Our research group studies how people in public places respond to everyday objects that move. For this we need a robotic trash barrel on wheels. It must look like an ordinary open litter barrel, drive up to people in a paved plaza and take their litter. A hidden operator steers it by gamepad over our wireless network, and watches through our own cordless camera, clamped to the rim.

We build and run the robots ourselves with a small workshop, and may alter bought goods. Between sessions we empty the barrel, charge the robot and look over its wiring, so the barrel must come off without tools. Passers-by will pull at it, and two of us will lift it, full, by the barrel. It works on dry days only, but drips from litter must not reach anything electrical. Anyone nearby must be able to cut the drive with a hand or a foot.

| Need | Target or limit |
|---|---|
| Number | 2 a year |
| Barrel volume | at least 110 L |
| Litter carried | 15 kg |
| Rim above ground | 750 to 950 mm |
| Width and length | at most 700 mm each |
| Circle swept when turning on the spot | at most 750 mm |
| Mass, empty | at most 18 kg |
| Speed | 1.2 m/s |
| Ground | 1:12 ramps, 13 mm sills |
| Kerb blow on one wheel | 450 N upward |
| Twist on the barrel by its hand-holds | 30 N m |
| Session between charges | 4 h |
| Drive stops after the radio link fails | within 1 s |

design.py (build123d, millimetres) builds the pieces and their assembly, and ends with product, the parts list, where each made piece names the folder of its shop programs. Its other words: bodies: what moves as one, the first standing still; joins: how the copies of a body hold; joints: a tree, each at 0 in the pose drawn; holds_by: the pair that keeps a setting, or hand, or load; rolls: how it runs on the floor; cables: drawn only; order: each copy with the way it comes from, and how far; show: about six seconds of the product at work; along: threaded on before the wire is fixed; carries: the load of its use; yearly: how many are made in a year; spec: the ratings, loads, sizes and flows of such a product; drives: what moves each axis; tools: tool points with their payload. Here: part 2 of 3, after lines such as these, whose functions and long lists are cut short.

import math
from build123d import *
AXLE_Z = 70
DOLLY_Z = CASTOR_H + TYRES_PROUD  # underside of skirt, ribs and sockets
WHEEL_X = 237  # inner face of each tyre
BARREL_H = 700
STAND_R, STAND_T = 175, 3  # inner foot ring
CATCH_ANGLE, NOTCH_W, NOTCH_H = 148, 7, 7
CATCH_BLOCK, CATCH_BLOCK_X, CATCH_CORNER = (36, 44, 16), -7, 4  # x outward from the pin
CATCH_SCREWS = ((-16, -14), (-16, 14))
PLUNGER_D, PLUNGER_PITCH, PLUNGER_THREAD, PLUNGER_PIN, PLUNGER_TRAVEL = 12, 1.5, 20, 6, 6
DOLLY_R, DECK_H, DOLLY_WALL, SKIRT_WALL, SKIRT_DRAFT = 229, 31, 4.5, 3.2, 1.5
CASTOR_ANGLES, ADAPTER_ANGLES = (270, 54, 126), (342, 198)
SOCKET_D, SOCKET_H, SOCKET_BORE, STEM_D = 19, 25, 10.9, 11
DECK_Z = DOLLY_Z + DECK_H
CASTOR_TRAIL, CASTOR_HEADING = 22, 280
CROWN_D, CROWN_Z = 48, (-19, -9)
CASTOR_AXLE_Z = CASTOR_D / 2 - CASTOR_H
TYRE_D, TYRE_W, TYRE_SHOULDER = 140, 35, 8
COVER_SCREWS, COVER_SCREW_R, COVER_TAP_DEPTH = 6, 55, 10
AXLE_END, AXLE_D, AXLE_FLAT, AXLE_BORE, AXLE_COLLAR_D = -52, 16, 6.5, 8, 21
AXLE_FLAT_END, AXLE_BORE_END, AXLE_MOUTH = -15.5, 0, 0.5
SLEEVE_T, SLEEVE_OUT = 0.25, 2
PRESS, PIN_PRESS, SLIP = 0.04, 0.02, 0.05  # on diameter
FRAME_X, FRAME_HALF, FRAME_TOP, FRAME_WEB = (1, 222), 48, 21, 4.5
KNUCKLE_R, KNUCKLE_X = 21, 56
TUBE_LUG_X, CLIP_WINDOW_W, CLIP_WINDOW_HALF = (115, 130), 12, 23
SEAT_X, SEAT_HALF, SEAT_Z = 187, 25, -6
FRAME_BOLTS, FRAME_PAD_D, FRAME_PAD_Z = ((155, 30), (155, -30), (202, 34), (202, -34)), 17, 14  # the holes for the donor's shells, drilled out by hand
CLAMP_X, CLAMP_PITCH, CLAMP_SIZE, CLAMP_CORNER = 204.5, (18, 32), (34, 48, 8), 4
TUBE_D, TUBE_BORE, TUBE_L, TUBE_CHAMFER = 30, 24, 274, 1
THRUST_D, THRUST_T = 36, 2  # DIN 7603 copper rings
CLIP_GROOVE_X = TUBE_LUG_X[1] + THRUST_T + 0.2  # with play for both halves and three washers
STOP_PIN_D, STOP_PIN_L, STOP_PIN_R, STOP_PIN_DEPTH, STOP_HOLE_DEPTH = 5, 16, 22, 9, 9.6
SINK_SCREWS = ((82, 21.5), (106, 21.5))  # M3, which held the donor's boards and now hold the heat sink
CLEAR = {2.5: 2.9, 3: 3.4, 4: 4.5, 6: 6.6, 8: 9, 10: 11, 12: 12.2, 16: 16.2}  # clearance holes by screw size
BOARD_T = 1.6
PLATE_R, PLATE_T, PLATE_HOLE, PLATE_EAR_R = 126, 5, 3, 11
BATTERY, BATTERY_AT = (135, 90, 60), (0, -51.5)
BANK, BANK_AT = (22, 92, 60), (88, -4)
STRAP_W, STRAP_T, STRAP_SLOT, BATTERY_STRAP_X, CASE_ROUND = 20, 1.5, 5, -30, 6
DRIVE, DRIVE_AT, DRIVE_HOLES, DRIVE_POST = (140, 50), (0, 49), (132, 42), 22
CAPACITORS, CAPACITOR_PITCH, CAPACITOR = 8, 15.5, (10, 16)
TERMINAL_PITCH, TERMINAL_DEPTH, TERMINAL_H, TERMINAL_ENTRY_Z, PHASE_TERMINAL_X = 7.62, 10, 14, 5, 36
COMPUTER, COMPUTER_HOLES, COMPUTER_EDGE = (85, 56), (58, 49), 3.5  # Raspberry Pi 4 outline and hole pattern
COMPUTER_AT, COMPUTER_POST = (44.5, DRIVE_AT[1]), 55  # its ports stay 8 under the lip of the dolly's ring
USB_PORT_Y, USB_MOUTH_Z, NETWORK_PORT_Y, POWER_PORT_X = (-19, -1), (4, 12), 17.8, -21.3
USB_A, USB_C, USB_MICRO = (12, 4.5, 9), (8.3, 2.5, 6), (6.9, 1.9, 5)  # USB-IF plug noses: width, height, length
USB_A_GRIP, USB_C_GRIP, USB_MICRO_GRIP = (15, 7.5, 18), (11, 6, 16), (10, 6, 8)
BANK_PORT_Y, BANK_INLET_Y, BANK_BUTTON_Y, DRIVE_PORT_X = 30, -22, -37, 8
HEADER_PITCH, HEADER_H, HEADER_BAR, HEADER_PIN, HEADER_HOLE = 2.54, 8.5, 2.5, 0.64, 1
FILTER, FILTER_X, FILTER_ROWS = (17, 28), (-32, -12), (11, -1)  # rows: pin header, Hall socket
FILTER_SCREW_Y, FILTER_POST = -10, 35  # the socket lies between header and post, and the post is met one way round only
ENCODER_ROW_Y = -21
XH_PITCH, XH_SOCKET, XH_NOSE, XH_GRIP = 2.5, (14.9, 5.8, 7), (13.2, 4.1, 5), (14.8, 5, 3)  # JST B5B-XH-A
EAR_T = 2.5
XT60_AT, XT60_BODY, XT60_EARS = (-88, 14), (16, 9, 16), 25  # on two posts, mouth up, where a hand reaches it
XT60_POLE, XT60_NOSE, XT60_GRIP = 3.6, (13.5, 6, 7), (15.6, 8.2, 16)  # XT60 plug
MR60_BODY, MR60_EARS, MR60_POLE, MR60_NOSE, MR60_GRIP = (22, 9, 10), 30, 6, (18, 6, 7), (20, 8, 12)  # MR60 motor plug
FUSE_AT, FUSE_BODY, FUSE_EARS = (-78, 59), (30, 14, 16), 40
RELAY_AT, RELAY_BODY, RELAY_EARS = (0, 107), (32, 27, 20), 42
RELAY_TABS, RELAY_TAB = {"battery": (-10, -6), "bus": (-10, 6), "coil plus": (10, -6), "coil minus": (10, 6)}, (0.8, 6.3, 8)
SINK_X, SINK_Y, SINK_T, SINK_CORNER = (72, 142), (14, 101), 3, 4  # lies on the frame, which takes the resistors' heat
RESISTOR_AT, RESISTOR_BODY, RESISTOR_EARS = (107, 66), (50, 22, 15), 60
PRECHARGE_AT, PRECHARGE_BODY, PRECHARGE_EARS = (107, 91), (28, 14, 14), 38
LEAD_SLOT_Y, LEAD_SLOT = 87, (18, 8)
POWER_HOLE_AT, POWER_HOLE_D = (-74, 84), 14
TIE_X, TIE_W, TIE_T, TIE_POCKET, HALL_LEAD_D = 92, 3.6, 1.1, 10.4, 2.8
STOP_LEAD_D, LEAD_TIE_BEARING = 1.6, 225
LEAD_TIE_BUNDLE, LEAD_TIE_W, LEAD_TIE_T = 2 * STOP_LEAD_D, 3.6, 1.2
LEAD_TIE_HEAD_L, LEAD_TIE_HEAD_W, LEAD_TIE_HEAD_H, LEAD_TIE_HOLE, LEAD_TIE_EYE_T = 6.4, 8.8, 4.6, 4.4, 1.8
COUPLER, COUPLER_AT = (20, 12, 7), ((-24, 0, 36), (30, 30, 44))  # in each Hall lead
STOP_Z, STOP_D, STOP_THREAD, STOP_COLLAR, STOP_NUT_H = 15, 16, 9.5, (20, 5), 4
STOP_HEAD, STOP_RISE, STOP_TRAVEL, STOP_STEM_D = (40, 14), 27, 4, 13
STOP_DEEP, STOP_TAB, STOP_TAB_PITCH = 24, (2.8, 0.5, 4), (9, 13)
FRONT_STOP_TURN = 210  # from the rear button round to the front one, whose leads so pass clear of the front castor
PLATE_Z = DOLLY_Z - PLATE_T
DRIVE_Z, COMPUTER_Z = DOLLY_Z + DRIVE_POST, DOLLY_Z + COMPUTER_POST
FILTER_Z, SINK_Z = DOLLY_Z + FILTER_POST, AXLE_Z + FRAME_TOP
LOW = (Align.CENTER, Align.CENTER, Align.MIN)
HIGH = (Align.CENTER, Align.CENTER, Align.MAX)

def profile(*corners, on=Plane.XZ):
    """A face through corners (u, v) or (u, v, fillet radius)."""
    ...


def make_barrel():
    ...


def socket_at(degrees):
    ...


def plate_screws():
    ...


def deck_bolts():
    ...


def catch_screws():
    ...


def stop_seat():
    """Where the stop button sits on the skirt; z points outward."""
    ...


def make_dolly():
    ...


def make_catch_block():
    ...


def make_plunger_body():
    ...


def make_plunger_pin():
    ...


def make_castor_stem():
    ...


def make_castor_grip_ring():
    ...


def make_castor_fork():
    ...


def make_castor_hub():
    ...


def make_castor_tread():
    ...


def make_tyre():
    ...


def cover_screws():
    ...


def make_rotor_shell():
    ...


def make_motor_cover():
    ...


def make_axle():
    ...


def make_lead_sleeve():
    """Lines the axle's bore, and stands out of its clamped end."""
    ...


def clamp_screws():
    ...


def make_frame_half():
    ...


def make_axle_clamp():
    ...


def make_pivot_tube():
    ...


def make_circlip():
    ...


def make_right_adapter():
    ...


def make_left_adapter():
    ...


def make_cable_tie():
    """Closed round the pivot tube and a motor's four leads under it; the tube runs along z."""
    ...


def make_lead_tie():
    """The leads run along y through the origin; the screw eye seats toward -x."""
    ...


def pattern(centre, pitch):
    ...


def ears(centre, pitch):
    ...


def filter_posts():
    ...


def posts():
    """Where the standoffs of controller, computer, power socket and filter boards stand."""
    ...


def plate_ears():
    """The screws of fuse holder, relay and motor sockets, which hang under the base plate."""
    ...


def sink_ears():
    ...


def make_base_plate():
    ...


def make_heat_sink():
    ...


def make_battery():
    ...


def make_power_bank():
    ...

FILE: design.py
def make_strap(width, height):
    """A hook-and-loop strap, closed round a case of that section and the plate under it."""
    with BuildPart() as strap:
        for grow, mode in ((STRAP_T, Mode.ADD), (0, Mode.SUBTRACT)):
            half, low, high = width / 2 + grow, -PLATE_T - grow, height + grow
            extrude(profile((-half, low), (half, low), (half, high, CASE_ROUND + grow), (-half, high, CASE_ROUND + grow)), STRAP_W / 2, both=True, mode=mode)
    return strap.part


def row(pitch, y=0, x=0):
    """Five pins in a row along x."""
    return [(x + k * pitch, y) for k in range(-2, 3)]


def make_controller():
    with BuildPart() as board:
        with BuildSketch():
            RectangleRounded(*DRIVE, 3)
            with GridLocations(*DRIVE_HOLES, 2, 2):
                Circle(CLEAR[2.5] / 2, mode=Mode.SUBTRACT)
        extrude(amount=BOARD_T)
        with Locations((0, 0, BOARD_T)):
            with Locations((0, 6.5)), GridLocations(7.5, 7.5, 14, 2):  # bridge and brake transistors
                Box(5, 6, 1, align=LOW)
            with Locations((-48, -10), (26, -10), (46, -10)):  # gate drivers and processor
                Box(11, 10, 1.2, align=LOW)
            with Locations((sum(FILTER_X) / 2, ENCODER_ROW_Y)):  # encoder header, 2.54 pitch
                Box(FILTER_X[1] - FILTER_X[0] + 6 * HEADER_PITCH, HEADER_PITCH, HEADER_H, align=LOW)
            with Locations(*[(x, y, HEADER_H) for at in FILTER_X for x, y in row(HEADER_PITCH, ENCODER_ROW_Y, at)]):
                Box(HEADER_PIN, HEADER_PIN - PRESS, 6.5, align=HIGH, mode=Mode.SUBTRACT)
            with Locations((DRIVE_PORT_X, -DRIVE[1] / 2)):  # micro USB
                Box(USB_MICRO[0] + 1, USB_MICRO[2] + 1, USB_MICRO[1] + 1, align=(Align.CENTER, Align.MIN, Align.MIN))
                with Locations((0, 0, 0.5)):
                    Box(USB_MICRO[0], USB_MICRO[2], USB_MICRO[1], align=(Align.CENTER, Align.MIN, Align.MIN), mode=Mode.SUBTRACT)
    return board.part


def make_capacitor():
    with BuildPart() as can:
        Cylinder(CAPACITOR[0] / 2, CAPACITOR[1], align=HIGH)
        fillet(can.edges().filter_by(GeomType.CIRCLE).sort_by(Axis.Z)[0], 0.8)
    return can.part


def make_terminal(poles):
    """Screw terminal; the wires enter at y = 0, from +y."""
    with BuildPart() as block:
        side = profile((-TERMINAL_DEPTH, 0), (0, 0), (0, TERMINAL_H - 4), (-2, TERMINAL_H), (1.5 - TERMINAL_DEPTH, TERMINAL_H), (-TERMINAL_DEPTH, TERMINAL_H - 3), on=Plane.YZ)
        extrude(side, poles * TERMINAL_PITCH / 2, both=True)
        with GridLocations(TERMINAL_PITCH, 0, poles, 1):
            with Locations((0, -3, TERMINAL_ENTRY_Z)):
                Box(4.4, 6, 4.4, mode=Mode.SUBTRACT)
            with Locations((0, -5.2, TERMINAL_H)):
                Hole(2.2, 3)
    return block.part


def make_computer():
    """The origin is the middle of the four holes; the ports look along +x."""
    length, width = COMPUTER
    with BuildPart() as board:
        with BuildSketch():
            with Locations(((length - COMPUTER_HOLES[0]) / 2 - COMPUTER_EDGE, 0)):
                RectangleRounded(length, width, 3)
            with GridLocations(*COMPUTER_HOLES, 2, 2):
                Circle(2.7 / 2, mode=Mode.SUBTRACT)
        extrude(amount=BOARD_T)
        with Locations((0, 0, BOARD_T)):
            for at, size in (((-3.3, 4.5), (15, 15, 2.4)), ((12.5, 4.5), (10, 14, 1.2)), ((-20.5, 14), (11, 13, 1.6)), ((0, COMPUTER_HOLES[1] / 2), (50.8, 5, 8.5)),
                             ((-6.5, 3.5 - width / 2), (6.5, 7, 3)), ((7, 3.5 - width / 2), (6.5, 7, 3))):  # processor, memory, radio, header, two video ports
                with Locations(at):
                    Box(*size, align=LOW)
            with Locations((POWER_PORT_X, -width / 2)):
                Box(USB_C[0] + 0.8, USB_C[2] + 1, USB_C[1] + 0.8, align=(Align.CENTER, Align.MIN, Align.MIN))
                with Locations((0, 0, 0.4)):
                    Box(USB_C[0], USB_C[2], USB_C[1], align=(Align.CENTER, Align.MIN, Align.MIN), mode=Mode.SUBTRACT)
    return board.part


def make_port(size, mouths):
    """A shielded socket whose mouths, (width, height, depth, middle's height) each, open at x = 0 toward +x."""
    with BuildPart() as port:
        Box(*size, align=(Align.MAX, Align.CENTER, Align.MIN))
        for width, height, depth, z in mouths:
            with Locations((0, 0, z)):
                Box(depth, width, height, align=(Align.MAX, Align.CENTER, Align.CENTER), mode=Mode.SUBTRACT)
    return port.part


def make_plug(nose, grip):
    """The nose points down from z = 0, the grip stands on it; the socket's springs pinch the nose."""
    with BuildPart() as plug:
        Box(*grip, align=LOW)
        fillet(plug.edges().filter_by(Axis.Z), 1.2)
        Box(nose[0], nose[1] + PRESS, nose[2], align=HIGH)
    return plug.part


def make_filter_board():
    with BuildPart() as board:
        with BuildSketch():
            Rectangle(*FILTER)
            with Locations(*row(HEADER_PITCH, FILTER_ROWS[0]), *row(XH_PITCH, FILTER_ROWS[1])):
                Circle(HEADER_HOLE / 2, mode=Mode.SUBTRACT)
            with Locations((0, FILTER_SCREW_Y)):
                Circle(PLATE_HOLE / 2, mode=Mode.SUBTRACT)
        extrude(amount=BOARD_T)
    return board.part


def make_pin_header():
    with BuildPart() as header:  # hangs under its board
        Box(5 * HEADER_PITCH, HEADER_PITCH, HEADER_BAR, align=HIGH)
        with Locations(*[(x, y, 3) for x, y in row(HEADER_PITCH)]):
            Box(HEADER_PIN, HEADER_PIN, 3 + HEADER_BAR + 6, align=HIGH)
    return header.part


def make_hall_socket():
    with BuildPart() as socket:
        Box(*XH_SOCKET, align=LOW)
        with Locations((0, 0, XH_SOCKET[2])):
            Box(*XH_NOSE, align=HIGH, mode=Mode.SUBTRACT)
        with Locations(*row(XH_PITCH)):
            Box(HEADER_PIN, HEADER_PIN, 3.4, align=HIGH)
    return socket.part


def eared_case(size, pitch):
    with BuildPart() as case:
        Box(*size, align=LOW)
        chamfer(case.edges().group_by(Axis.Z)[-1], 1)
        with BuildSketch():
            SlotCenterToCenter(pitch, 7)
            with GridLocations(pitch, 0, 2, 1):
                Circle(CLEAR[2.5] / 2, mode=Mode.SUBTRACT)
        extrude(amount=EAR_T)
    return case.part


def make_socket(size, pitch, nose, mouth_z):
    """An eared socket for a plug's nose, which opens at z = 0 or at its far end."""
    with BuildPart() as socket:
        add(eared_case(size, pitch))
        with Locations((0, 0, mouth_z)):
            Box(*nose, align=HIGH if mouth_z else LOW, mode=Mode.SUBTRACT)
    return socket.part


def make_hall_coupler():
    with BuildPart() as coupler:  # a mated pair, with its latch; the lead runs along x
        Box(*COUPLER)
        chamfer(coupler.edges().filter_by(Axis.X), 1)
        with Locations((0, 0, COUPLER[2] / 2)):
            Box(COUPLER[0] / 2, 4, 1.5, align=LOW)
        Cylinder(HALL_LEAD_D / 2, COUPLER[0], rotation=(0, 90, 0), mode=Mode.SUBTRACT)
    return coupler.part


def make_fuse_holder():
    with BuildPart() as holder:
        add(eared_case(FUSE_BODY, FUSE_EARS))
        with Locations((0, 0, FUSE_BODY[2])):  # the blade fuse's head
            Box(19, 5, 4, align=LOW)
    return holder.part


def make_relay():
    with BuildPart() as relay:
        add(eared_case(RELAY_BODY, RELAY_EARS))
        with Locations(*[(x, y, RELAY_BODY[2]) for x, y in RELAY_TABS.values()]):
            Box(*RELAY_TAB, align=LOW)
    return relay.part


def make_resistor(size, pitch):
    length, width, height = size
    with BuildPart() as resistor:
        add(eared_case(size, pitch))
        with Locations((0, 0, height)), GridLocations(0, width / 6, 1, 4):  # cooling grooves
            Box(length, width / 14, 2, align=HIGH, mode=Mode.SUBTRACT)
    return resistor.part


def make_stop_body():
    with BuildPart() as body:  # the collar seats on the skirt at z = 0
        Cylinder(STOP_COLLAR[0] / 2, STOP_COLLAR[1], align=LOW)
        fillet(body.edges().group_by(Axis.Z)[-1], 1.2)
        Cylinder(STOP_D / 2, STOP_THREAD, align=HIGH)
        with Locations((0, 0, STOP_COLLAR[1])):
            Hole(STOP_STEM_D / 2 + 0.15, STOP_TRAVEL + 1)
    return body.part


def make_stop_head():
    (across, high), stem, foot = STOP_HEAD, STOP_STEM_D / 2, STOP_COLLAR[1] - 0.8
    with BuildPart() as head:
        revolve(profile((0, foot), (stem, foot), (stem, STOP_RISE - high), (across / 2, STOP_RISE - high, 1.5), (across / 2, STOP_RISE, high / 2), (0, STOP_RISE)), Axis.Z)
    return head.part


def make_stop_nut():
    with BuildPart() as nut:
        Cylinder(STOP_COLLAR[0] / 2, STOP_NUT_H, align=HIGH)
        with PolarLocations(STOP_COLLAR[0] / 2, 12, start_angle=15):
            Hole(1)
        Hole(STOP_D / 2)
    return nut.part


def make_stop_contacts():
    with BuildPart() as contacts:
        with Locations((0, 0, -STOP_THREAD)):
            Box(STOP_COLLAR[0], STOP_COLLAR[0], STOP_DEEP - STOP_THREAD, align=HIGH)
        fillet(contacts.edges().filter_by(Axis.Z), 2)
        with Locations(*[(x, y, -STOP_DEEP) for x, y in pattern((0, 0), STOP_TAB_PITCH)]):  # solder tabs, sleeved
            Box(*STOP_TAB, align=HIGH)
    return contacts.part


# ---------------------------------------------------------------- standard parts

HEADS = {"ISO4762": {4: (7, 4, 3), 6: (10, 6, 5), 8: (13, 8, 6), 10: (16, 10, 8)}, "pan": {2.5: (5, 2.1), 3: (5.6, 2.4)}}


def make_cap_screw(size, length):
    head, height, key = HEADS["ISO4762"][size]
    with BuildPart() as screw:
        revolve(profile((0, -length), (size / 2 - 0.6, -length), (size / 2, 0.6 - length), (size / 2, 0), (head / 2, 0), (head / 2, height - 0.6), (head / 2 - 0.6, height), (0, height)), Axis.Z)
        with BuildSketch(Plane.XY.offset(height)):
            RegularPolygon(key / 2, 6, major_radius=False)
        extrude(amount=-0.55 * height, mode=Mode.SUBTRACT)
    return screw.part


def make_pan_screw(size, length):
    (head, height), point = HEADS["pan"][size], 0.3
    with BuildPart() as screw:
        revolve(profile((0, -length), (size / 2 - point, -length), (size / 2, point - length), (size / 2, 0), (head / 2, 0), (head / 2, height, 0.55 * height), (0, height)), Axis.Z)
        with Locations((0, 0, height)), PolarLocations(0, 2, angular_range=180):
            Box(head / 2, size / 5, height / 2, align=HIGH, mode=Mode.SUBTRACT)
    return screw.part


def make_hexagon(size, flats, height, collar=0):
    """A nut or standoff; collar: the ring that holds a lock nut's nylon insert."""
    with BuildPart() as nut:
        with BuildSketch():
            RegularPolygon(flats / 2, 6, major_radius=False)
        extrude(amount=height)
        if collar:
            Cylinder(0.46 * flats, height + collar, align=LOW)
        Hole(size / 2)
    return nut.part


def make_washer(bore, outside, thick):
    with BuildPart() as washer:
        Cylinder(outside / 2, thick, align=LOW)
        Hole(bore / 2)
    return washer.part


def make_stop_pin():
    with BuildPart() as pin:
        Cylinder(STOP_PIN_D / 2, STOP_PIN_L, align=LOW)
        chamfer(pin.edges().filter_by(GeomType.CIRCLE), 0.5)
    return pin.part


# ---------------------------------------------------------------- places

FLIP = Rot(180, 0, 0)
ALONG_X = Location(Plane.YZ)  # turns z to +x and y to +z
HALVES = [Rot(0, 0, turn) * Pos(0, 0, AXLE_Z) for turn in (180, 0)]  # left, right
MOTORS = [at * Pos(WHEEL_X, 0, 0) * Rot(0, 90, 0) for at in HALVES]
CASTORS = [Pos(*socket_at(a), DOLLY_Z) * Rot(0, 0, CASTOR_HEADING) for a in CASTOR_ANGLES]
CASTOR_WHEEL = Pos(CASTOR_TRAIL, 0, CASTOR_AXLE_Z) * Rot(90, 0, 0)
DRIVE_TOP = Pos(*DRIVE_AT, DRIVE_Z + BOARD_T)
PHASE_TERMINALS = [DRIVE_TOP * Pos(side * PHASE_TERMINAL_X, DRIVE[1] / 2) for side in (-1, 1)]
BRAKE_TERMINAL, SUPPLY_TERMINAL = DRIVE_TOP * Pos(0, DRIVE[1] / 2), DRIVE_TOP * Pos(-DRIVE[0] / 2, 0) * Rot(0, 0, 90)
FILTERS = [Pos(DRIVE_AT[0] + x, DRIVE_AT[1] + ENCODER_ROW_Y - FILTER_ROWS[0], FILTER_Z) for x in FILTER_X]
HALL_PLUGS = [at * Pos(0, FILTER_ROWS[1], BOARD_T + XH_SOCKET[2]) for at in FILTERS]
COMPUTER_PLACE = Pos(*COMPUTER_AT, COMPUTER_Z) * Rot(0, 0, -90)
PORTS = COMPUTER_PLACE * Pos(COMPUTER[0] - COMPUTER_HOLES[0] / 2 - COMPUTER_EDGE + 2, 0, BOARD_T)
USB_A_PLUGS = [PORTS * Pos(0, USB_PORT_Y[0], USB_MOUTH_Z[1]) * ALONG_X, Pos(BANK_AT[0], BANK_AT[1] + BANK_PORT_Y, DOLLY_Z + BANK[2]) * Rot(0, 0, 90)]
USB_C_PLUG = COMPUTER_PLACE * Pos(POWER_PORT_X, -COMPUTER[1] / 2, BOARD_T + 0.4 + USB_C[1] / 2) * Rot(90, 0, 0)
MICRO_PLUG = DRIVE_TOP * Pos(DRIVE_PORT_X, -DRIVE[1] / 2, 0.5 + USB_MICRO[1] / 2) * Rot(90, 0, 0)
POWER_PLUG = Pos(*XT60_AT, COMPUTER_Z + EAR_T)
POWER_SOCKET = POWER_PLUG * FLIP
MOTOR_SOCKETS = [Pos(side * PHASE_TERMINAL_X, LEAD_SLOT_Y, PLATE_Z) * FLIP for side in (-1, 1)]
MOTOR_PLUGS = [at * Pos(0, 0, MR60_BODY[2]) for at in MOTOR_SOCKETS]
FUSE, RELAY = Pos(*FUSE_AT, PLATE_Z) * FLIP, Pos(*RELAY_AT, PLATE_Z) * FLIP
RESISTOR, PRECHARGE = Pos(*RESISTOR_AT, SINK_Z) * FLIP, Pos(*PRECHARGE_AT, SINK_Z) * FLIP
STOP = Pos(0, 0, DOLLY_Z) * stop_seat()
STOPS = [STOP, Rot(0, 0, FRONT_STOP_TURN) * STOP]  # rear, front
STOP_PANEL = SKIRT_WALL + (STOP_COLLAR[0] / 2) ** 2 / (2 * DOLLY_R)  # the nut's rim bears on the hollow of the skirt
LEAD_TIE_SEAT = Pos(*plate_screws()[0], PLATE_Z) * Rot(0, 0, LEAD_TIE_BEARING)
LEAD_TIE = LEAD_TIE_SEAT * Rot(0, 90, 0) * Pos((LEAD_TIE_BUNDLE + LEAD_TIE_T + LEAD_TIE_HEAD_L) / 2, 0, LEAD_TIE_BUNDLE / 2 + LEAD_TIE_HEAD_H + LEAD_TIE_HOLE)
CATCH = Rot(0, 0, CATCH_ANGLE) * Pos(STAND_R, 0, DECK_Z - DOLLY_WALL - CATCH_BLOCK[2])

if __name__ == "__main__":
    tyre, shell, cover, cover_screw = make_tyre(), make_rotor_shell(), make_motor_cover(), make_pan_screw(3, 10)
    axle, sleeve = make_axle(), make_lead_sleeve()
    stem, grip_ring, fork, hub, tread = make_castor_stem(), make_castor_grip_ring(), make_castor_fork(), make_castor_hub(), make_castor_tread()
    frame, clamp, clamp_screw, circlip, tie = make_frame_half(), make_axle_clamp(), make_cap_screw(8, 25), make_circlip(), make_cable_tie()
    thrust_washer, deck_washer, socket_washer = make_washer(TUBE_D + 0.3, THRUST_D, THRUST_T), make_washer(6.4, 18, 1.6), make_washer(10.5, 20, 2)
    frame_bolt, deck_nut, socket_screw, socket_nut = make_cap_screw(6, 60), make_hexagon(6, 10, 5.2, 1.8), make_cap_screw(10, 50), make_hexagon(10, 16, 8.4, 3)
    plate_screw, plate_washer, plate_nut, catch_screw = make_cap_screw(4, 45), make_washer(4.3, 9, 0.8), make_hexagon(4, 7, 3.2, 1.8), make_cap_screw(6, 20)
    sink_screw, long_screw, board_screw, small_nut = make_pan_screw(3, 8), make_pan_screw(2.5, 10), make_pan_screw(2.5, 6), make_hexagon(2.5, 5, 2)
    drive_post, computer_post, filter_post = (make_hexagon(2.5, 5, length) for length in (DRIVE_POST, COMPUTER_POST, FILTER_POST))
    capacitor, phase_terminal, two_pole_terminal = make_capacitor(), make_terminal(3), make_terminal(2)
    filter_board, pin_header, hall_socket, hall_plug = make_filter_board(), make_pin_header(), make_hall_socket(), make_plug(XH_NOSE, XH_GRIP)
    usb_port, usb_a_plug = make_port((17, 14, 16), [(*USB_A, z) for z in USB_MOUTH_Z]), make_plug(USB_A, USB_A_GRIP)
    drive_holes, computer_holes = pattern(DRIVE_AT, DRIVE_HOLES), pattern(COMPUTER_AT, COMPUTER_HOLES[::-1])
    motor_socket, motor_plug, coupler = make_socket(MR60_BODY, MR60_EARS, MR60_NOSE, MR60_BODY[2]), make_plug(MR60_NOSE, MR60_GRIP), make_hall_coupler()
    socket_holes = ears(XT60_AT, XT60_EARS)
    post_tops = (DRIVE_Z + BOARD_T, drive_holes), (COMPUTER_Z + BOARD_T, computer_holes), (COMPUTER_Z + EAR_T, socket_holes), (FILTER_Z + BOARD_T, filter_posts())
    adapter_z, spare_sockets = AXLE_Z + FRAME_TOP, [socket_at(a) for a in ADAPTER_ANGLES]
    stop_body, stop_head, stop_nut, stop_contacts = make_stop_body(), make_stop_head(), make_stop_nut(), make_stop_contacts()
    assembly = Compound(children=[
        Pos(0, 0, DOLLY_Z) * make_dolly(),  # Dolly-1
        Pos(0, 0, DECK_Z) * make_barrel(),  # Barrel-1
        CATCH * make_catch_block(),  # Catch block-1
        CATCH * make_plunger_body(),  # Catch plunger body-1
        CATCH * make_plunger_pin(),  # Catch plunger pin-1
        *[Pos(x, y, DECK_Z + 1.6) * catch_screw for x, y in catch_screws()],  # Catch screw
        *[at * stem for at in CASTORS],  # Castor stem
        *[at * grip_ring for at in CASTORS],  # Castor grip ring
        *[at * fork for at in CASTORS],  # Castor fork
        *[at * CASTOR_WHEEL * hub for at in CASTORS],  # Castor hub
        *[at * CASTOR_WHEEL * tread for at in CASTORS],  # Castor tread
        *[at * tyre for at in MOTORS],  # Tyre

        *[at * shell for at in MOTORS],  # Rotor shell
        *[at * cover for at in MOTORS],  # Motor cover
        *[at * Pos(x, y) * FLIP * cover_screw for at in MOTORS for x, y in cover_screws()],  # Cover screw
        *[at * axle for at in MOTORS],  # Axle
        *[at * sleeve for at in MOTORS],  # Lead sleeve
        *[at * frame for at in HALVES],  # Frame half
        HALVES[1] * ALONG_X * make_pivot_tube(),  # Pivot tube-1
        HALVES[1] * Pos(FRAME_X[0] + STOP_PIN_DEPTH - STOP_PIN_L, STOP_PIN_R, 0) * ALONG_X * make_stop_pin(),  # Stop pin-1
        *[at * Pos(x, 0, 0) * ALONG_X * thrust_washer for at, x in zip((*HALVES, HALVES[1]), (TUBE_LUG_X[1], TUBE_LUG_X[1], -FRAME_X[0]))],  # Thrust washer
        *[at * Pos(CLIP_GROOVE_X, 0, 0) * ALONG_X * circlip for at in HALVES],  # Circlip
        *[at * Pos(TIE_X, 0, 0) * ALONG_X * tie for at in HALVES],  # Cable tie
        *[at * Pos(CLAMP_X, 0, -AXLE_FLAT) * clamp for at in HALVES],  # Axle clamp
        *[at * Pos(x, y, -AXLE_FLAT - CLAMP_SIZE[2]) * FLIP * clamp_screw for at in HALVES for x, y in clamp_screws()],  # Clamp screw
        Pos(0, 0, adapter_z) * make_left_adapter(),  # Left adapter-1
        Pos(0, 0, adapter_z) * make_right_adapter(),  # Right adapter-1
        *[Pos(x, y, adapter_z) * FLIP * socket_washer for x, y in spare_sockets],  # Socket washer
        *[Pos(x, y, adapter_z - 2) * FLIP * socket_screw for x, y in spare_sockets],  # Socket screw
        *[Pos(x, y, DOLLY_Z + SOCKET_H) * socket_nut for x, y in spare_sockets],  # Socket nut
        *[Pos(x, y, AXLE_Z + FRAME_PAD_Z) * FLIP * frame_bolt for x, y in deck_bolts()],  # Frame bolt
        *[Pos(x, y, DECK_Z) * deck_washer for x, y in deck_bolts() + catch_screws()],  # Deck washer
        *[Pos(x, y, DECK_Z + 1.6) * deck_nut for x, y in deck_bolts()],  # Deck nut
        Pos(0, 0, PLATE_Z) * make_base_plate(),  # Base plate-1
        *[Pos(x, y, DECK_Z + 0.8) * plate_screw for x, y in plate_screws()],  # Plate screw
        *[Pos(x, y, z) * plate_washer for z, holes in ((DECK_Z, plate_screws()), (PLATE_Z - 0.8, plate_screws()[1:])) for x, y in holes],  # Plate washer
        LEAD_TIE * make_lead_tie(),  # Lead tie-1
        LEAD_TIE_SEAT * Pos(0, 0, -LEAD_TIE_EYE_T) * FLIP * plate_nut,  # Plate nut-1
        *[Pos(x, y, PLATE_Z - 0.8) * FLIP * plate_nut for x, y in plate_screws()[1:]],  # Plate nut
        Pos(*BATTERY_AT, DOLLY_Z) * make_battery(),  # Battery-1
        Pos(BATTERY_STRAP_X, BATTERY_AT[1], DOLLY_Z) * Rot(0, 0, 90) * make_strap(*BATTERY[1:]),  # Battery strap-1
        Pos(*BANK_AT, DOLLY_Z) * make_power_bank(),  # Power bank-1
        Pos(*BANK_AT, DOLLY_Z) * make_strap(BANK[0], BANK[2]),  # Bank strap-1
        *[Pos(x, y, DOLLY_Z) * drive_post for x, y in drive_holes],  # Controller standoff
        *[Pos(x, y, DOLLY_Z) * computer_post for x, y in computer_holes + socket_holes],  # Computer standoff
        *[Pos(x, y, DOLLY_Z) * filter_post for x, y in filter_posts()],  # Filter standoff
        *[Pos(x, y, PLATE_Z) * FLIP * long_screw for x, y in posts()],  # Standoff screw
        *[Pos(x, y, z) * board_screw for z, holes in post_tops for x, y in holes],  # Board screw
        Pos(*DRIVE_AT, DRIVE_Z) * make_controller(),  # Motor controller-1
        *[Pos(*DRIVE_AT, DRIVE_Z) * at * capacitor for at in GridLocations(CAPACITOR_PITCH, 0, CAPACITORS, 1)],  # Controller capacitor
        *[at * phase_terminal for at in PHASE_TERMINALS],  # Phase terminal
        *[at * two_pole_terminal for at in (SUPPLY_TERMINAL, BRAKE_TERMINAL)],  # Power terminal
        *[at * filter_board for at in FILTERS],  # Filter board
        *[at * Pos(0, FILTER_ROWS[0]) * pin_header for at in FILTERS],  # Pin header
        *[at * Pos(0, FILTER_ROWS[1], BOARD_T) * hall_socket for at in FILTERS],  # Hall socket
        *[at * hall_plug for at in HALL_PLUGS],  # Hall plug
        *[Pos(*at) * coupler for at in COUPLER_AT],  # Hall coupler
        *[at * motor_socket for at in MOTOR_SOCKETS],  # Motor socket
        *[at * motor_plug for at in MOTOR_PLUGS],  # Motor plug
        COMPUTER_PLACE * make_computer(),  # Computer-1
        *[PORTS * Pos(0, y) * usb_port for y in USB_PORT_Y],  # Computer USB port
        PORTS * Pos(0, NETWORK_PORT_Y) * make_port((21, 16, 13.5), [(11.8, 8, 14, 6.5)]),  # Computer network port-1
        *[at * usb_a_plug for at in USB_A_PLUGS],  # USB A plug
        USB_C_PLUG * make_plug(USB_C, USB_C_GRIP),  # USB C plug-1
        MICRO_PLUG * make_plug(USB_MICRO, USB_MICRO_GRIP),  # Micro USB plug-1
        POWER_SOCKET * make_socket(XT60_BODY, XT60_EARS, XT60_NOSE, 0),  # Power socket-1
        POWER_PLUG * make_plug(XT60_NOSE, XT60_GRIP),  # Power plug-1
        FUSE * make_fuse_holder(),  # Fuse holder-1
        RELAY * make_relay(),  # Main relay-1
        Pos(0, 0, SINK_Z) * make_heat_sink(),  # Heat sink-1
        *[Pos(x, y, SINK_Z + SINK_T) * sink_screw for x, y in SINK_SCREWS],  # Sink screw
        RESISTOR * make_resistor(RESISTOR_BODY, RESISTOR_EARS),  # Brake resistor-1
        PRECHARGE * make_resistor(PRECHARGE_BODY, PRECHARGE_EARS),  # Precharge resistor-1
        *[Pos(x, y, z) * long_screw for z, holes in ((DOLLY_Z, plate_ears()), (SINK_Z + SINK_T, sink_ears())) for x, y in holes],  # Ear screw
        *[Pos(x, y, z - EAR_T) * FLIP * small_nut for z, holes in ((PLATE_Z, plate_ears()), (SINK_Z, sink_ears())) for x, y in holes],  # Ear nut
        *[at * stop_body for at in STOPS],  # Stop button body
        *[at * stop_head for at in STOPS],  # Stop button head
        *[at * Pos(0, 0, -STOP_PANEL) * stop_nut for at in STOPS],  # Stop button nut
        *[at * stop_contacts for at in STOPS],  # Stop button contacts
    ])


# ---------------------------------------------------------------- product

UP, DOWN, RIGHT, LEFT, REAR, FRONT = (0, 0, 1), (0, 0, -1), (1, 0, 0), (-1, 0, 0), (0, 1, 0), (0, -1, 0)
SIDES, CASTOR_NAMES = ("left", "right"), ("front", "rear right", "rear left")


def copies(name, first, last=None):
    return [f"{name}-{n}" for n in range(first, (last or first) + 1)]


def share(name, each, n):
    """The copies that belong to side n."""
    return copies(name, each * (n - 1) + 1, each * n)


def put(names, way=None, travel=0, **more):
    return {"put": [names] if isinstance(names, str) else names, **({"from": way, "travel": travel} if way else {}), **more}


def spot(place, *point):
    return tuple(round(v, 2) for v in (place * Pos(*point)).position)


def way(place, *direction):
    return tuple(round(v, 4) for v in (place * Pos(*direction)).position - place.position)


def lead_at(place, point, direction):
    """A point of a lead and its heading, given in a piece's own coordinates."""
    return spot(place, *point), way(place, *direction)


def lead(diameter, colour, *points):
    return {"d": diameter, "finish": f"{colour} plastic", "through": [["chassis", point, direction] for point, direction in points]}


def entry(terminal, pole):
    """Where a wire ends in a screw terminal; pole counts from the terminal's middle."""
    return lead_at(terminal, (pole * TERMINAL_PITCH, -5, TERMINAL_ENTRY_Z), FRONT)


def rise(x, y=LEAD_SLOT_Y):
    """Up through a slot of the plate, and over toward the terminals."""
    return ((x, y, PLATE_Z), UP), ((x, y, DRIVE_Z - 5), UP), ((x, DRIVE_AT[1] + DRIVE[1] / 2 + 1, DRIVE_Z + BOARD_T + TERMINAL_ENTRY_Z), FRONT)


def under_tube(side, y):
    """Under the frame's lug, and through the cable tie."""
    inward = (-side, 0, 0)
    return ((side * sum(TUBE_LUG_X) / 2, y, AXLE_Z - KNUCKLE_R - 4), inward), ((side * TIE_X, y, AXLE_Z - (TUBE_D + HALL_LEAD_D) / 2), inward)


def phase_leads(n):
    """The motor's three wires from its hollow axle to its plug, and three from its socket to the controller."""
    motor, side, leads = MOTORS[n], 2 * n - 1, []
    for pole, colour in zip((-1, 0, 1), ("yellow", "blue", "green")):
        y, x = 2.3 * pole, side * (PHASE_TERMINAL_X + pole * MR60_POLE)
        inside = [lead_at(motor, (1.2, side * y, z), DOWN) for z in (AXLE_BORE_END, AXLE_END - SLEEVE_OUT)]
        loop = [((side * 68 + side * pole, 22 + y, 52), (-side, 1.2, 0)), ((x, 70, 54), REAR)]
        leads.append(lead(2.2, colour, *inside, *under_tube(side, y + 1.4), *loop, lead_at(MOTOR_PLUGS[n], (side * pole * MR60_POLE, 0, MR60_GRIP[2]), DOWN)))
        leads.append(lead(2.2, colour, *rise(x)[:2], lead_at(PHASE_TERMINALS[n], (side * pole * TERMINAL_PITCH, 1, TERMINAL_ENTRY_Z), FRONT), entry(PHASE_TERMINALS[n], side * pole)))
    return leads


def hall_lead(n):
    """Five cores from the motor's Hall sensors through the hollow axle and a coupler to the filter board."""
    motor, side, (x, y, z) = MOTORS[n], 2 * n - 1, COUPLER_AT[n]
    inward, plug, up_x, up_y = (-side, 0, 0), spot(HALL_PLUGS[n], 0, 0, XH_GRIP[2]), 2 * side, LEAD_SLOT_Y + 2
    return lead(
        HALL_LEAD_D, "red", lead_at(motor, (-1.9, 0, AXLE_BORE_END), DOWN), lead_at(motor, (-1.9, 0, AXLE_END - SLEEVE_OUT), DOWN),
        ((side * 156, -7, 59), (-side, -0.1, -0.7)), *under_tube(side, -3.5),
        ((x + side * COUPLER[0] / 2, y, z), inward), ((x - side * COUPLER[0] / 2, y, z), inward), ((up_x, y + 16, z + 1), (0, 1, 0.1)),
        ((up_x, up_y, PLATE_Z - 14), UP), ((up_x, up_y, DRIVE_Z + 6), UP), (((up_x + plug[0]) / 2 - 3, 58, plug[2] + 6), (plug[0] - up_x, -50, 12)),
        ((plug[0], plug[1] + 13, plug[2] + 13), FRONT), (plug, DOWN))


def relay_tab(name):
    """Where a wire ends on the relay, from below."""
    return lead_at(RELAY, (*RELAY_TABS[name], RELAY_BODY[2] + RELAY_TAB[2]), DOWN)


def leaving(end):
    """The same end of a wire, as its start."""
    return end[0], tuple(-v for v in end[1])


def supply(pole):
    """Into the controller's supply terminal; pole is -1 for minus and 1 for plus."""
    return lead_at(SUPPLY_TERMINAL, (pole * TERMINAL_PITCH / 2, 1, TERMINAL_ENTRY_Z), FRONT), entry(SUPPLY_TERMINAL, pole / 2)


def through_plate(dx, dy, heading):
    ends = [((POWER_HOLE_AT[0] + dx, POWER_HOLE_AT[1] + dy, z), heading) for z in (PLATE_Z, DOLLY_Z)]
    return ends if heading == UP else ends[::-1]


def resistor_end(place, size, y):
    """Where a wire leaves a resistor's case."""
    return lead_at(place, (-size[0] / 2, -y, size[2] - 4), LEFT)


def power_leads():
    cups = [lead_at(POWER_SOCKET, (side * XT60_POLE, 0, XT60_BODY[2]), UP) for side in (-1, 1)]
    tops = [lead_at(POWER_PLUG, (side * XT60_POLE, 0, XT60_GRIP[2]), DOWN) for side in (-1, 1)]
    leads = [lead(3, colour, ((-BATTERY[0] / 2, BATTERY_AT[1] + 4 * side, DOLLY_Z + 48), LEFT), ((top[0][0], -30, DOLLY_Z + 66), (0, 1, 1)),
                  ((top[0][0], XT60_AT[1] - 12, top[0][2] + 12), REAR), top) for side, top, colour in zip((-1, 1), tops, ("red", "black"))]
    leads += [
        lead(3, "black", cups[1], ((cups[1][0][0], 28, DRIVE_Z + 6), REAR), *supply(-1)),
        lead(3, "red", cups[0], ((-93, 34, DRIVE_Z), (0, 1, -0.3)), ((-88, 70, DOLLY_Z + 15), (0.6, 1, -0.2)), *through_plate(-3.5, 0, DOWN), ((-91, 84, PLATE_Z - 13), LEFT),
             ((-105, 71, PLATE_Z - 12), FRONT), lead_at(FUSE, (-FUSE_BODY[0] / 2, 0, 11), RIGHT)),
        lead(3, "red", lead_at(FUSE, (FUSE_BODY[0] / 2, 0, 11), RIGHT), ((-52, 71, 84), REAR), ((-52, 97, 76), (0, 1, -0.4)), ((-23, 113, 57), RIGHT), relay_tab("battery")),
        lead(3, "red", leaving(relay_tab("bus")), ((-23, 101, 57), LEFT), ((-58, 94, 63), (-1, -0.5, 0.6)), *through_plate(3.5, 0, UP), ((-83, 66, DRIVE_Z + 3), (0, -1, 0.4)), *supply(1)),
    ]
    for side in (-1, 1):
        x, start = side * TERMINAL_PITCH / 2, resistor_end(RESISTOR, RESISTOR_BODY, 2 * side - 5)
        leads.append(lead(2, "white", start, ((x + 12, *start[0][1:]), LEFT), ((x, 75, 82), (0, 1, 0.3)), *rise(x, LEAD_SLOT_Y - 2), entry(BRAKE_TERMINAL, side / 2)))
    return leads


def from_stop(side, upper, turn=0):
    """From a tab of a stop button, down and inward under the dolly's ribs; turn: from the rear button round to this one."""
    x, y, z = spot(STOP, side * STOP_TAB_PITCH[0] / 2, (-1 if upper else 1) * STOP_TAB_PITCH[1] / 2, -STOP_DEEP - STOP_TAB[2] / 2)
    lane = side * 1.3 if upper else x
    points = ((x, y, z), DOWN), ((lane, y, z - 11), DOWN), ((lane, y - 14, PLATE_Z - 9), FRONT), ((lane, 160, PLATE_Z - 9), FRONT)
    return [(spot(Rot(0, 0, turn), *at), way(Rot(0, 0, turn), *heading)) for at, heading in points]


def from_front_stop(side, upper, x):
    """From a tab of the front button to the rear, between the frame's back and the base plate."""
    return from_stop(side, upper, FRONT_STOP_TURN) + [((x, y, PLATE_Z - 3), REAR) for y in (-60, 50)]


def control_leads():
    """The lower contacts of the two stop buttons, in series, feed the precharge resistor, the upper ones the relay's coil."""
    precharge = [resistor_end(PRECHARGE, PRECHARGE_BODY, y) for y in (-3, 3)]
    thermal = [resistor_end(RESISTOR, RESISTOR_BODY, y) for y in (3, 7)]
    tied = [lead_at(LEAD_TIE, (0, 0, side * STOP_LEAD_D / 2), REAR) for side in (-1, 1)]
    return [lead(STOP_LEAD_D, colour, *points) for colour, points in (
        ("red", (*from_stop(-1, False), ((-10, 122, 61), FRONT), relay_tab("battery"))),
        ("red", (*from_stop(1, False)[:-1], tied[0], *[leaving(point) for point in from_front_stop(-1, False, 60)[::-1]])),
        ("red", (*from_front_stop(1, False, 46), ((60, 76, 86), (1, 0.4, -0.2)), leaving(precharge[0]))),
        ("red", (precharge[1], ((58, 100, 68), (-1, 0.3, -0.4)), ((0, 104, 56), LEFT), relay_tab("bus"))),
        ("red", (*from_stop(-1, True), ((-3, 128, 64), (0, -1, -0.7)), ((-7, 110, 57), (-0.3, -1, 0)), relay_tab("bus"))),
        ("red", (*from_stop(1, True)[:-1], tied[1], *[leaving(point) for point in from_front_stop(-1, True, 56)[::-1]])),
        ("red", (*from_front_stop(1, True, 50), ((62, 66, 86), (1, 0.4, -0.4)), leaving(thermal[0]))),
        ("red", (thermal[1], ((64, 86, 77), (0, 1, -0.2)), ((22, 113, 60), LEFT), relay_tab("coil plus"))),
        ("black", (leaving(relay_tab("coil minus")), ((-4, 97, 52), LEFT), ((-60, 88, 58), (-1, -0.4, 0.6)), *through_plate(0, -4.5, UP), ((-79, 62, DOLLY_Z + 12), (-0.2, -1, 0.3)),
                   ((-80, 46, DRIVE_Z), (0, -0.3, 1)), *supply(-1))))]


def usb_leads():
    top = DOLLY_Z + BANK[2] + USB_A_GRIP[2]
    return [lead(3.5, "black", lead_at(USB_A_PLUGS[0], (0, 0, USB_A_GRIP[2]), UP), ((13, -37, COMPUTER_Z + 14), LEFT), ((0, -23, COMPUTER_Z + 14), REAR), ((5, 6, COMPUTER_Z + 6), (0.2, 1, -0.8)),
                 lead_at(MICRO_PLUG, (0, USB_MICRO_GRIP[1] / 2, USB_MICRO_GRIP[2] / 2), FRONT)),
            lead(3.5, "black", lead_at(USB_A_PLUGS[1], (0, 0, USB_A_GRIP[2]), UP), ((75, 28, top + 12), LEFT), ((4, 42, top + 2), (-1, 0.2, -0.3)), ((-13, 57, top - 11), (0, 1, -0.6)),
                 lead_at(USB_C_PLUG, (0, 0, USB_C_GRIP[2]), DOWN))]


def wheel(n):
    """What turns of hub motor n."""
    return [f"{name}-{n}" for name in ("Tyre", "Rotor shell", "Motor cover")] + share("Cover screw", COVER_SCREWS, n)


def wiring_joins(n):
    joins = [[f"Pin header-{n}", f"Filter board-{n}", "solder"], [f"Hall socket-{n}", f"Filter board-{n}", "solder"], [f"Pin header-{n}", "Motor controller-1", "press"]]
    return joins + [[f"{name} plug-{n}", f"{name} socket-{n}", "press"] for name in ("Hall", "Motor")] + [[f"Cable tie-{n}", "Pivot tube-1", "tie"]]


def swivels(degrees):
    return {f"{name} swivel": degrees for name in CASTOR_NAMES}


def thread(size, pitch, start, end, male=False):
    return {"male": male, "d": size, "pitch": pitch, "from": start, "to": end}


def made(folder, material, finish, **more):
    return {"folder": folder, "material": material, "finish": finish, **more}


def bought(name, material, finish, grams, **more):
    return {"bought": name, "material": material, "finish": finish, "grams": grams, **more}


def standoff(length, grams):
    threads = [thread(2.5, 0.45, (0, 0, 0), (0, 0, 8)), thread(2.5, 0.45, (0, 0, length), (0, 0, length - 8))]
    return bought(f"hexagon standoff M2.5 x {length}, female-female, 5 across flats, brass", "brass", "brass", grams, threads=threads)


CASTOR = "swivel castor 76 x 22, grip-ring stem 11 x 30, 60 kg"
HUB_MOTOR = "brushless hub motor of a second-hand hoverboard, 36 V 250 W, 400 rpm, with Hall sensors, leads, sealed bearings and solid tyre 140 x 35"
FRAME = "frame of a second-hand hoverboard, 444 x 96, two die-cast halves on their pivot"
CONTROLLER = "two-channel brushless motor controller ODrive 3.6, 12 to 56 V, 40 A a channel"
PI = "single-board computer Raspberry Pi 4, 5 V 3 A, with wireless network"
STOP_BUTTON = "emergency stop button, 16 mm short body, red 40 mm head, latching with twist release, 2 NC contacts 1 A 48 V DC"
PLUNGER = "index plunger M12 x 1.5, sprung pin 6, travel 6, with knob and rest position"
ALUMINIUM, DIE_CAST = "aluminium 6061-T6", "aluminium A380"

product = {
    "name": "Trash barrel robot",
    "yearly": 2,  # a research lab's pair; the moulds of barrel and dolly are those of trade goods, and what only this robot needs is cut afterwards
    "pieces": {
        "Barrel": made("barrel", "HDPE", "#4b514e plastic"),
        "Dolly": made("dolly", "HDPE", "#222321 plastic"),
        "Left adapter": made("left_adapter", "PETG", "#8b9094 plastic"),
        "Right adapter": made("right_adapter", "PETG", "#8b9094 plastic"),
        "Catch block": made("catch_block", ALUMINIUM, "aluminium", threads=[thread(PLUNGER_D, PLUNGER_PITCH, (0, 0, 0), (0, 0, CATCH_BLOCK[2]))]
                            + [thread(6, 1, (x, y, 0), (x, y, CATCH_BLOCK[2])) for x, y in CATCH_SCREWS]),
        "Heat sink": made("heat_sink", "aluminium 5052-H32", "aluminium"),
        "Filter board": made("filter_board", "FR4", "green"),
        "Base plate": made("base_plate", "acrylic", "clear"),
        "Castor stem": bought(CASTOR, "zinc steel", "zinc steel", 70),
        "Castor grip ring": bought(CASTOR, "spring steel", "zinc steel", 0.4, flexible=True),
        "Castor fork": bought(CASTOR, "zinc steel", "zinc steel", 110),
        "Castor hub": bought(CASTOR, "PP", "black plastic", 28),
        "Castor tread": bought(CASTOR, "rubber", "#85857e plastic", 48),
        "Catch plunger body": bought(PLUNGER, "zinc steel", "zinc steel", 18, threads=[thread(PLUNGER_D, PLUNGER_PITCH, (0, 0, 0), (0, 0, PLUNGER_THREAD), male=True)]),
        "Catch plunger pin": bought(PLUNGER, "hardened steel, with a pa66 knob", "black plastic", 16),
        "Axle": bought(HUB_MOTOR, "steel", "zinc steel", 1020),
        "Lead sleeve": bought(HUB_MOTOR, "silicone", "black rubber", 0.5),
        "Rotor shell": bought(HUB_MOTOR, DIE_CAST, "aluminium", 790),
        "Motor cover": bought(HUB_MOTOR, DIE_CAST, "aluminium", 150),
        "Cover screw": bought(HUB_MOTOR, "zinc steel", "zinc steel", 0.9),
        "Tyre": bought(HUB_MOTOR, "rubber NR", "black rubber", 190),
        "Frame half": bought(FRAME, DIE_CAST, "aluminium", 570, threads=[thread(8, 1.25, (x, y, SEAT_Z), (x, y, FRAME_TOP)) for x, y in clamp_screws()]
                             + [thread(3, 0.5, (x, y, FRAME_TOP), (x, y, FRAME_TOP - FRAME_WEB)) for x, y in SINK_SCREWS]),
        "Pivot tube": bought(FRAME, "mild steel", "black zinc steel", 540),
        "Stop pin": bought(FRAME, "steel", "steel", 2.4),
        "Thrust washer": bought(FRAME, "copper", "copper", 5.4),
        "Circlip": bought(FRAME, "spring steel", "blackened spring steel", 3.2),
        "Axle clamp": bought("axle clamp plate of a second-hand hoverboard, 34 x 48 x 8", "aluminium", "aluminium", 30),
        "Cable tie": bought("nylon zip tie, 3.6 wide and 150 long, 180 N", "pa66", "natural white nylon", 0.6),
        "Lead tie": bought("nylon zip tie with screw eye M4, 3.6 wide and 150 long, 180 N", "pa66", "natural white nylon", 0.8),
        "Clamp screw": {"bought": "ISO4762 M8x25"},
        "Frame bolt": {"bought": "ISO4762 M6x60"},
        "Catch screw": {"bought": "ISO4762 M6x20"},
        "Deck washer": bought("large or penny washer ISO7093 M6, 18 x 1.6, zinc steel", "mild steel", "zinc steel", 2.8),
        "Deck nut": {"bought": "ISO7040 M6"},
        "Socket screw": {"bought": "ISO4762 M10x50"},
        "Socket washer": {"bought": "ISO7089 M10"},
        "Socket nut": {"bought": "ISO7040 M10"},
        "Plate screw": {"bought": "ISO4762 M4x45"},
        "Plate washer": {"bought": "ISO7089 M4"},
        "Plate nut": {"bought": "ISO10511 M4"},
        "Sink screw": {"bought": "ISO7045 M3x8"},
        "Standoff screw": {"bought": "ISO7045 M2.5x10"},
        "Ear screw": {"bought": "ISO7045 M2.5x10"},
        "Board screw": {"bought": "ISO7045 M2.5x6"},
        "Ear nut": {"bought": "ISO4032 M2.5"},
        "Controller standoff": standoff(DRIVE_POST, 3.3),
        "Computer standoff": standoff(COMPUTER_POST, 9),
        "Filter standoff": standoff(FILTER_POST, 5.5),
        "Battery": bought("lithium-ion battery pack 10S2P, 36 V 4.4 Ah, 15 A, with protection board and thermistor", "cells in PVC sleeve", "#1257c8 plastic", 1000),
        "Power bank": bought("USB power bank 5 V 3 A, 10000 mAh, lithium-ion, with on-off button, USB-C charge inlet, protection and thermistor", "cells in ABS case", "dark grey plastic", 180),
        "Battery strap": bought("hook-and-loop strap 20 x 400", "fabric", "black fabric", 6),
        "Bank strap": bought("hook-and-loop strap 20 x 250", "fabric", "black fabric", 3),
        "Motor controller": bought(CONTROLLER, "FR4", "black plastic", 55),
        "Controller capacitor": bought(CONTROLLER, "aluminium", "aluminium", 2),
        "Phase terminal": bought(CONTROLLER, "pa66", "#3c8a4c plastic", 8),
        "Power terminal": bought(CONTROLLER, "pa66", "#3c8a4c plastic", 5),
        "Computer": bought(PI, "FR4", "#2f7d46 plastic", 28),
        "Computer USB port": bought(PI, "steel", "nickel", 6),
        "Computer network port": bought(PI, "steel", "nickel", 6),
        "Pin header": bought("board-to-board pin strip, 5 ways at 2.54, 3 A", "brass in pbt", "black plastic", 0.3),
        "Hall socket": bought("JST XH board socket, 5 ways", "pa66", "white plastic", 0.5),
        "Hall plug": bought("JST XH plug, 5 ways", "pa66", "white plastic", 0.5),
        "Hall coupler": bought("JST SM in-line plug and socket, 5 ways, latched, crimped on the lead", "pa66", "black plastic", 2),
        "Motor socket": bought("MR60 motor socket with mounting ears, 3 poles, keyed, 30 A", "pa66", "#e0b020 plastic", 4),
        "Motor plug": bought("MR60 motor plug, 3 poles, keyed, 30 A", "pa66", "#e0b020 plastic", 5),
        "USB A plug": bought("USB plug, USB-A, moulded on its cable", "PVC", "black plastic", 5),
        "USB C plug": bought("USB plug, USB-C, moulded on its cable, 3 A", "PVC", "black plastic", 3),
        "Micro USB plug": bought("USB plug, micro-B, angled, moulded on its cable", "PVC", "black plastic", 2),
        "Power socket": bought("XT60 socket with mounting ears, 30 A", "pa66", "#e0b020 plastic", 5),
        "Power plug": bought("XT60 plug, 30 A", "pa66", "#e0b020 plastic", 4),
        "Fuse holder": bought("fuse holder with blade fuse 15 A 58 V", "pa66", "black plastic", 14),
        "Main relay": bought("power relay with mounting ears, coil 36 V 50 mA with diode, contact 30 A 60 V DC, makes 120 A", "pa66", "black plastic", 38),
        "Brake resistor": bought("brake resistor 2 ohm 50 W in an aluminium case, with thermal cut-out switch 90 C", "aluminium", "#d8c8a0 paint", 36),
        "Precharge resistor": bought("precharge resistor 68 ohm 25 W in an aluminium case", "aluminium", "#d8c8a0 paint", 14),
        "Stop button body": bought(STOP_BUTTON, "pa66", "yellow plastic", 3, threads=[thread(STOP_D, 1, (0, 0, 0), (0, 0, -STOP_THREAD), male=True)]),
        "Stop button head": bought(STOP_BUTTON, "pa66", "#c0281e plastic", 12),
        "Stop button nut": bought(STOP_BUTTON, "pa66", "black plastic", 0.6, threads=[thread(STOP_D, 1, (0, 0, 0), (0, 0, -STOP_NUT_H))]),
        "Stop button contacts": bought(STOP_BUTTON, "pa66", "black plastic", 8),
    },
    "bodies": {
        "chassis": ["Dolly-1"],
        **{f"{side} wheel": wheel(n) for n, side in enumerate(SIDES, 1)},
        **{f"{name} fork": [f"Castor fork-{n}"] for n, name in enumerate(CASTOR_NAMES, 1)},
        **{f"{name} roller": [f"Castor hub-{n}", f"Castor tread-{n}"] for n, name in enumerate(CASTOR_NAMES, 1)},
        "stop head": ["Stop button head-1"],
        "front stop head": ["Stop button head-2"],
        "catch pin": ["Catch plunger pin-1"],
    },
    # Screws without a lock nut have a polyamide locking patch (DIN 267-28). Over the lock's drag, clamp screws are tightened to 3.5 N m,
    # frame bolts and catch screws to 1 N m, socket screws to 2 N m and plate screws to 0.1 N m, which the clamp's plate and the plastics bear
    "joins": [
        ["Barrel-1", "Dolly-1", "rests"],  # a bayonet: it stands on the deck, four lugs keep it captive, and the catch keeps it from turning back
        *[[f"Castor stem-{n}", "Dolly-1", "press"] for n in (1, 2, 3)], *wiring_joins(1), *wiring_joins(2),
        # The straps close by hook and loop
        *[[strap, held, "tie"] for strap, case in (("Battery strap-1", "Battery-1"), ("Bank strap-1", "Power bank-1")) for held in (case, "Base plate-1")],
        *[[port, "Computer-1", "solder"] for port in copies("Computer USB port", 1, 2) + ["Computer network port-1"]],
        # Plugs and pin strips are held by their sockets' springs, and pull out by hand
        ["USB A plug-1", "Computer USB port-1", "press"], ["USB A plug-2", "Power bank-1", "press"], ["USB C plug-1", "Computer-1", "press"],
        ["Micro USB plug-1", "Motor controller-1", "press"], ["Power plug-1", "Power socket-1", "press"],
    ],
    # The frame's centre pivot swings 10 degrees each way only until both halves are bolted, so it is no joint here
    "joints": [
        *[{"name": f"{side} drive", "type": "hinge", "on": "chassis", "moves": f"{side} wheel", "at": spot(place, 0, 0, TYRE_W / 2), "axis": RIGHT} for side, place in zip(SIDES, MOTORS)],
        *[{"name": f"{name} swivel", "type": "hinge", "on": "chassis", "moves": f"{name} fork", "at": spot(place, 0, 0, CROWN_Z[1]), "axis": UP} for name, place in zip(CASTOR_NAMES, CASTORS)],
        *[{"name": f"{name} castor", "type": "hinge", "on": f"{name} fork", "moves": f"{name} roller", "at": spot(place * CASTOR_WHEEL, 0, 0, 0), "axis": way(place, *REAR)}
          for name, place in zip(CASTOR_NAMES, CASTORS)],
        *[{"name": name, "type": "slide", "on": "chassis", "moves": head, "at": spot(place, 0, 0, STOP_COLLAR[1]), "axis": way(place, *DOWN),
           "range": [0, STOP_TRAVEL], "holds_by": [f"Stop button head-{n}", f"Stop button body-{n}"]}
          for n, (name, head, place) in enumerate(zip(("cut-off", "front cut-off"), ("stop head", "front stop head"), STOPS), 1)],
        # The knob is pulled down and given a quarter turn, which holds it there while the barrel is twisted on or off
        {"name": "catch", "type": "slide", "on": "chassis", "moves": "catch pin", "at": spot(CATCH, 0, 0, 0), "axis": DOWN,
         "range": [0, PLUNGER_TRAVEL], "holds_by": ["Catch plunger pin-1", "Catch plunger body-1"]},
    ],
    # Direct drive at 0.75 N m an ampere: 5 N m at 6.7 A, 10 N m at 13.5 A, 400 rpm free at 36 V.
    "drives": [{"joint": f"{side} drive", "by": [f"Axle-{n}", f"Rotor shell-{n}"], "rated": 5, "peak": 10, "speed": 2400} for n, side in enumerate(SIDES, 1)],
    "rolls": {"along": FRONT, "wheels": [[f"{side} drive", f"Tyre-{n}"] for n, side in enumerate(SIDES, 1)] + [[f"{name} castor", f"Castor tread-{n}"] for n, name in enumerate(CASTOR_NAMES, 1)]},
    "tools": [{"on": "Barrel-1", "at": (0, 0, DECK_Z + BARREL_H / 3), "payload_kg": 15}],
    "carries": [{"on": ["Barrel-1"], "newtons": 150}],
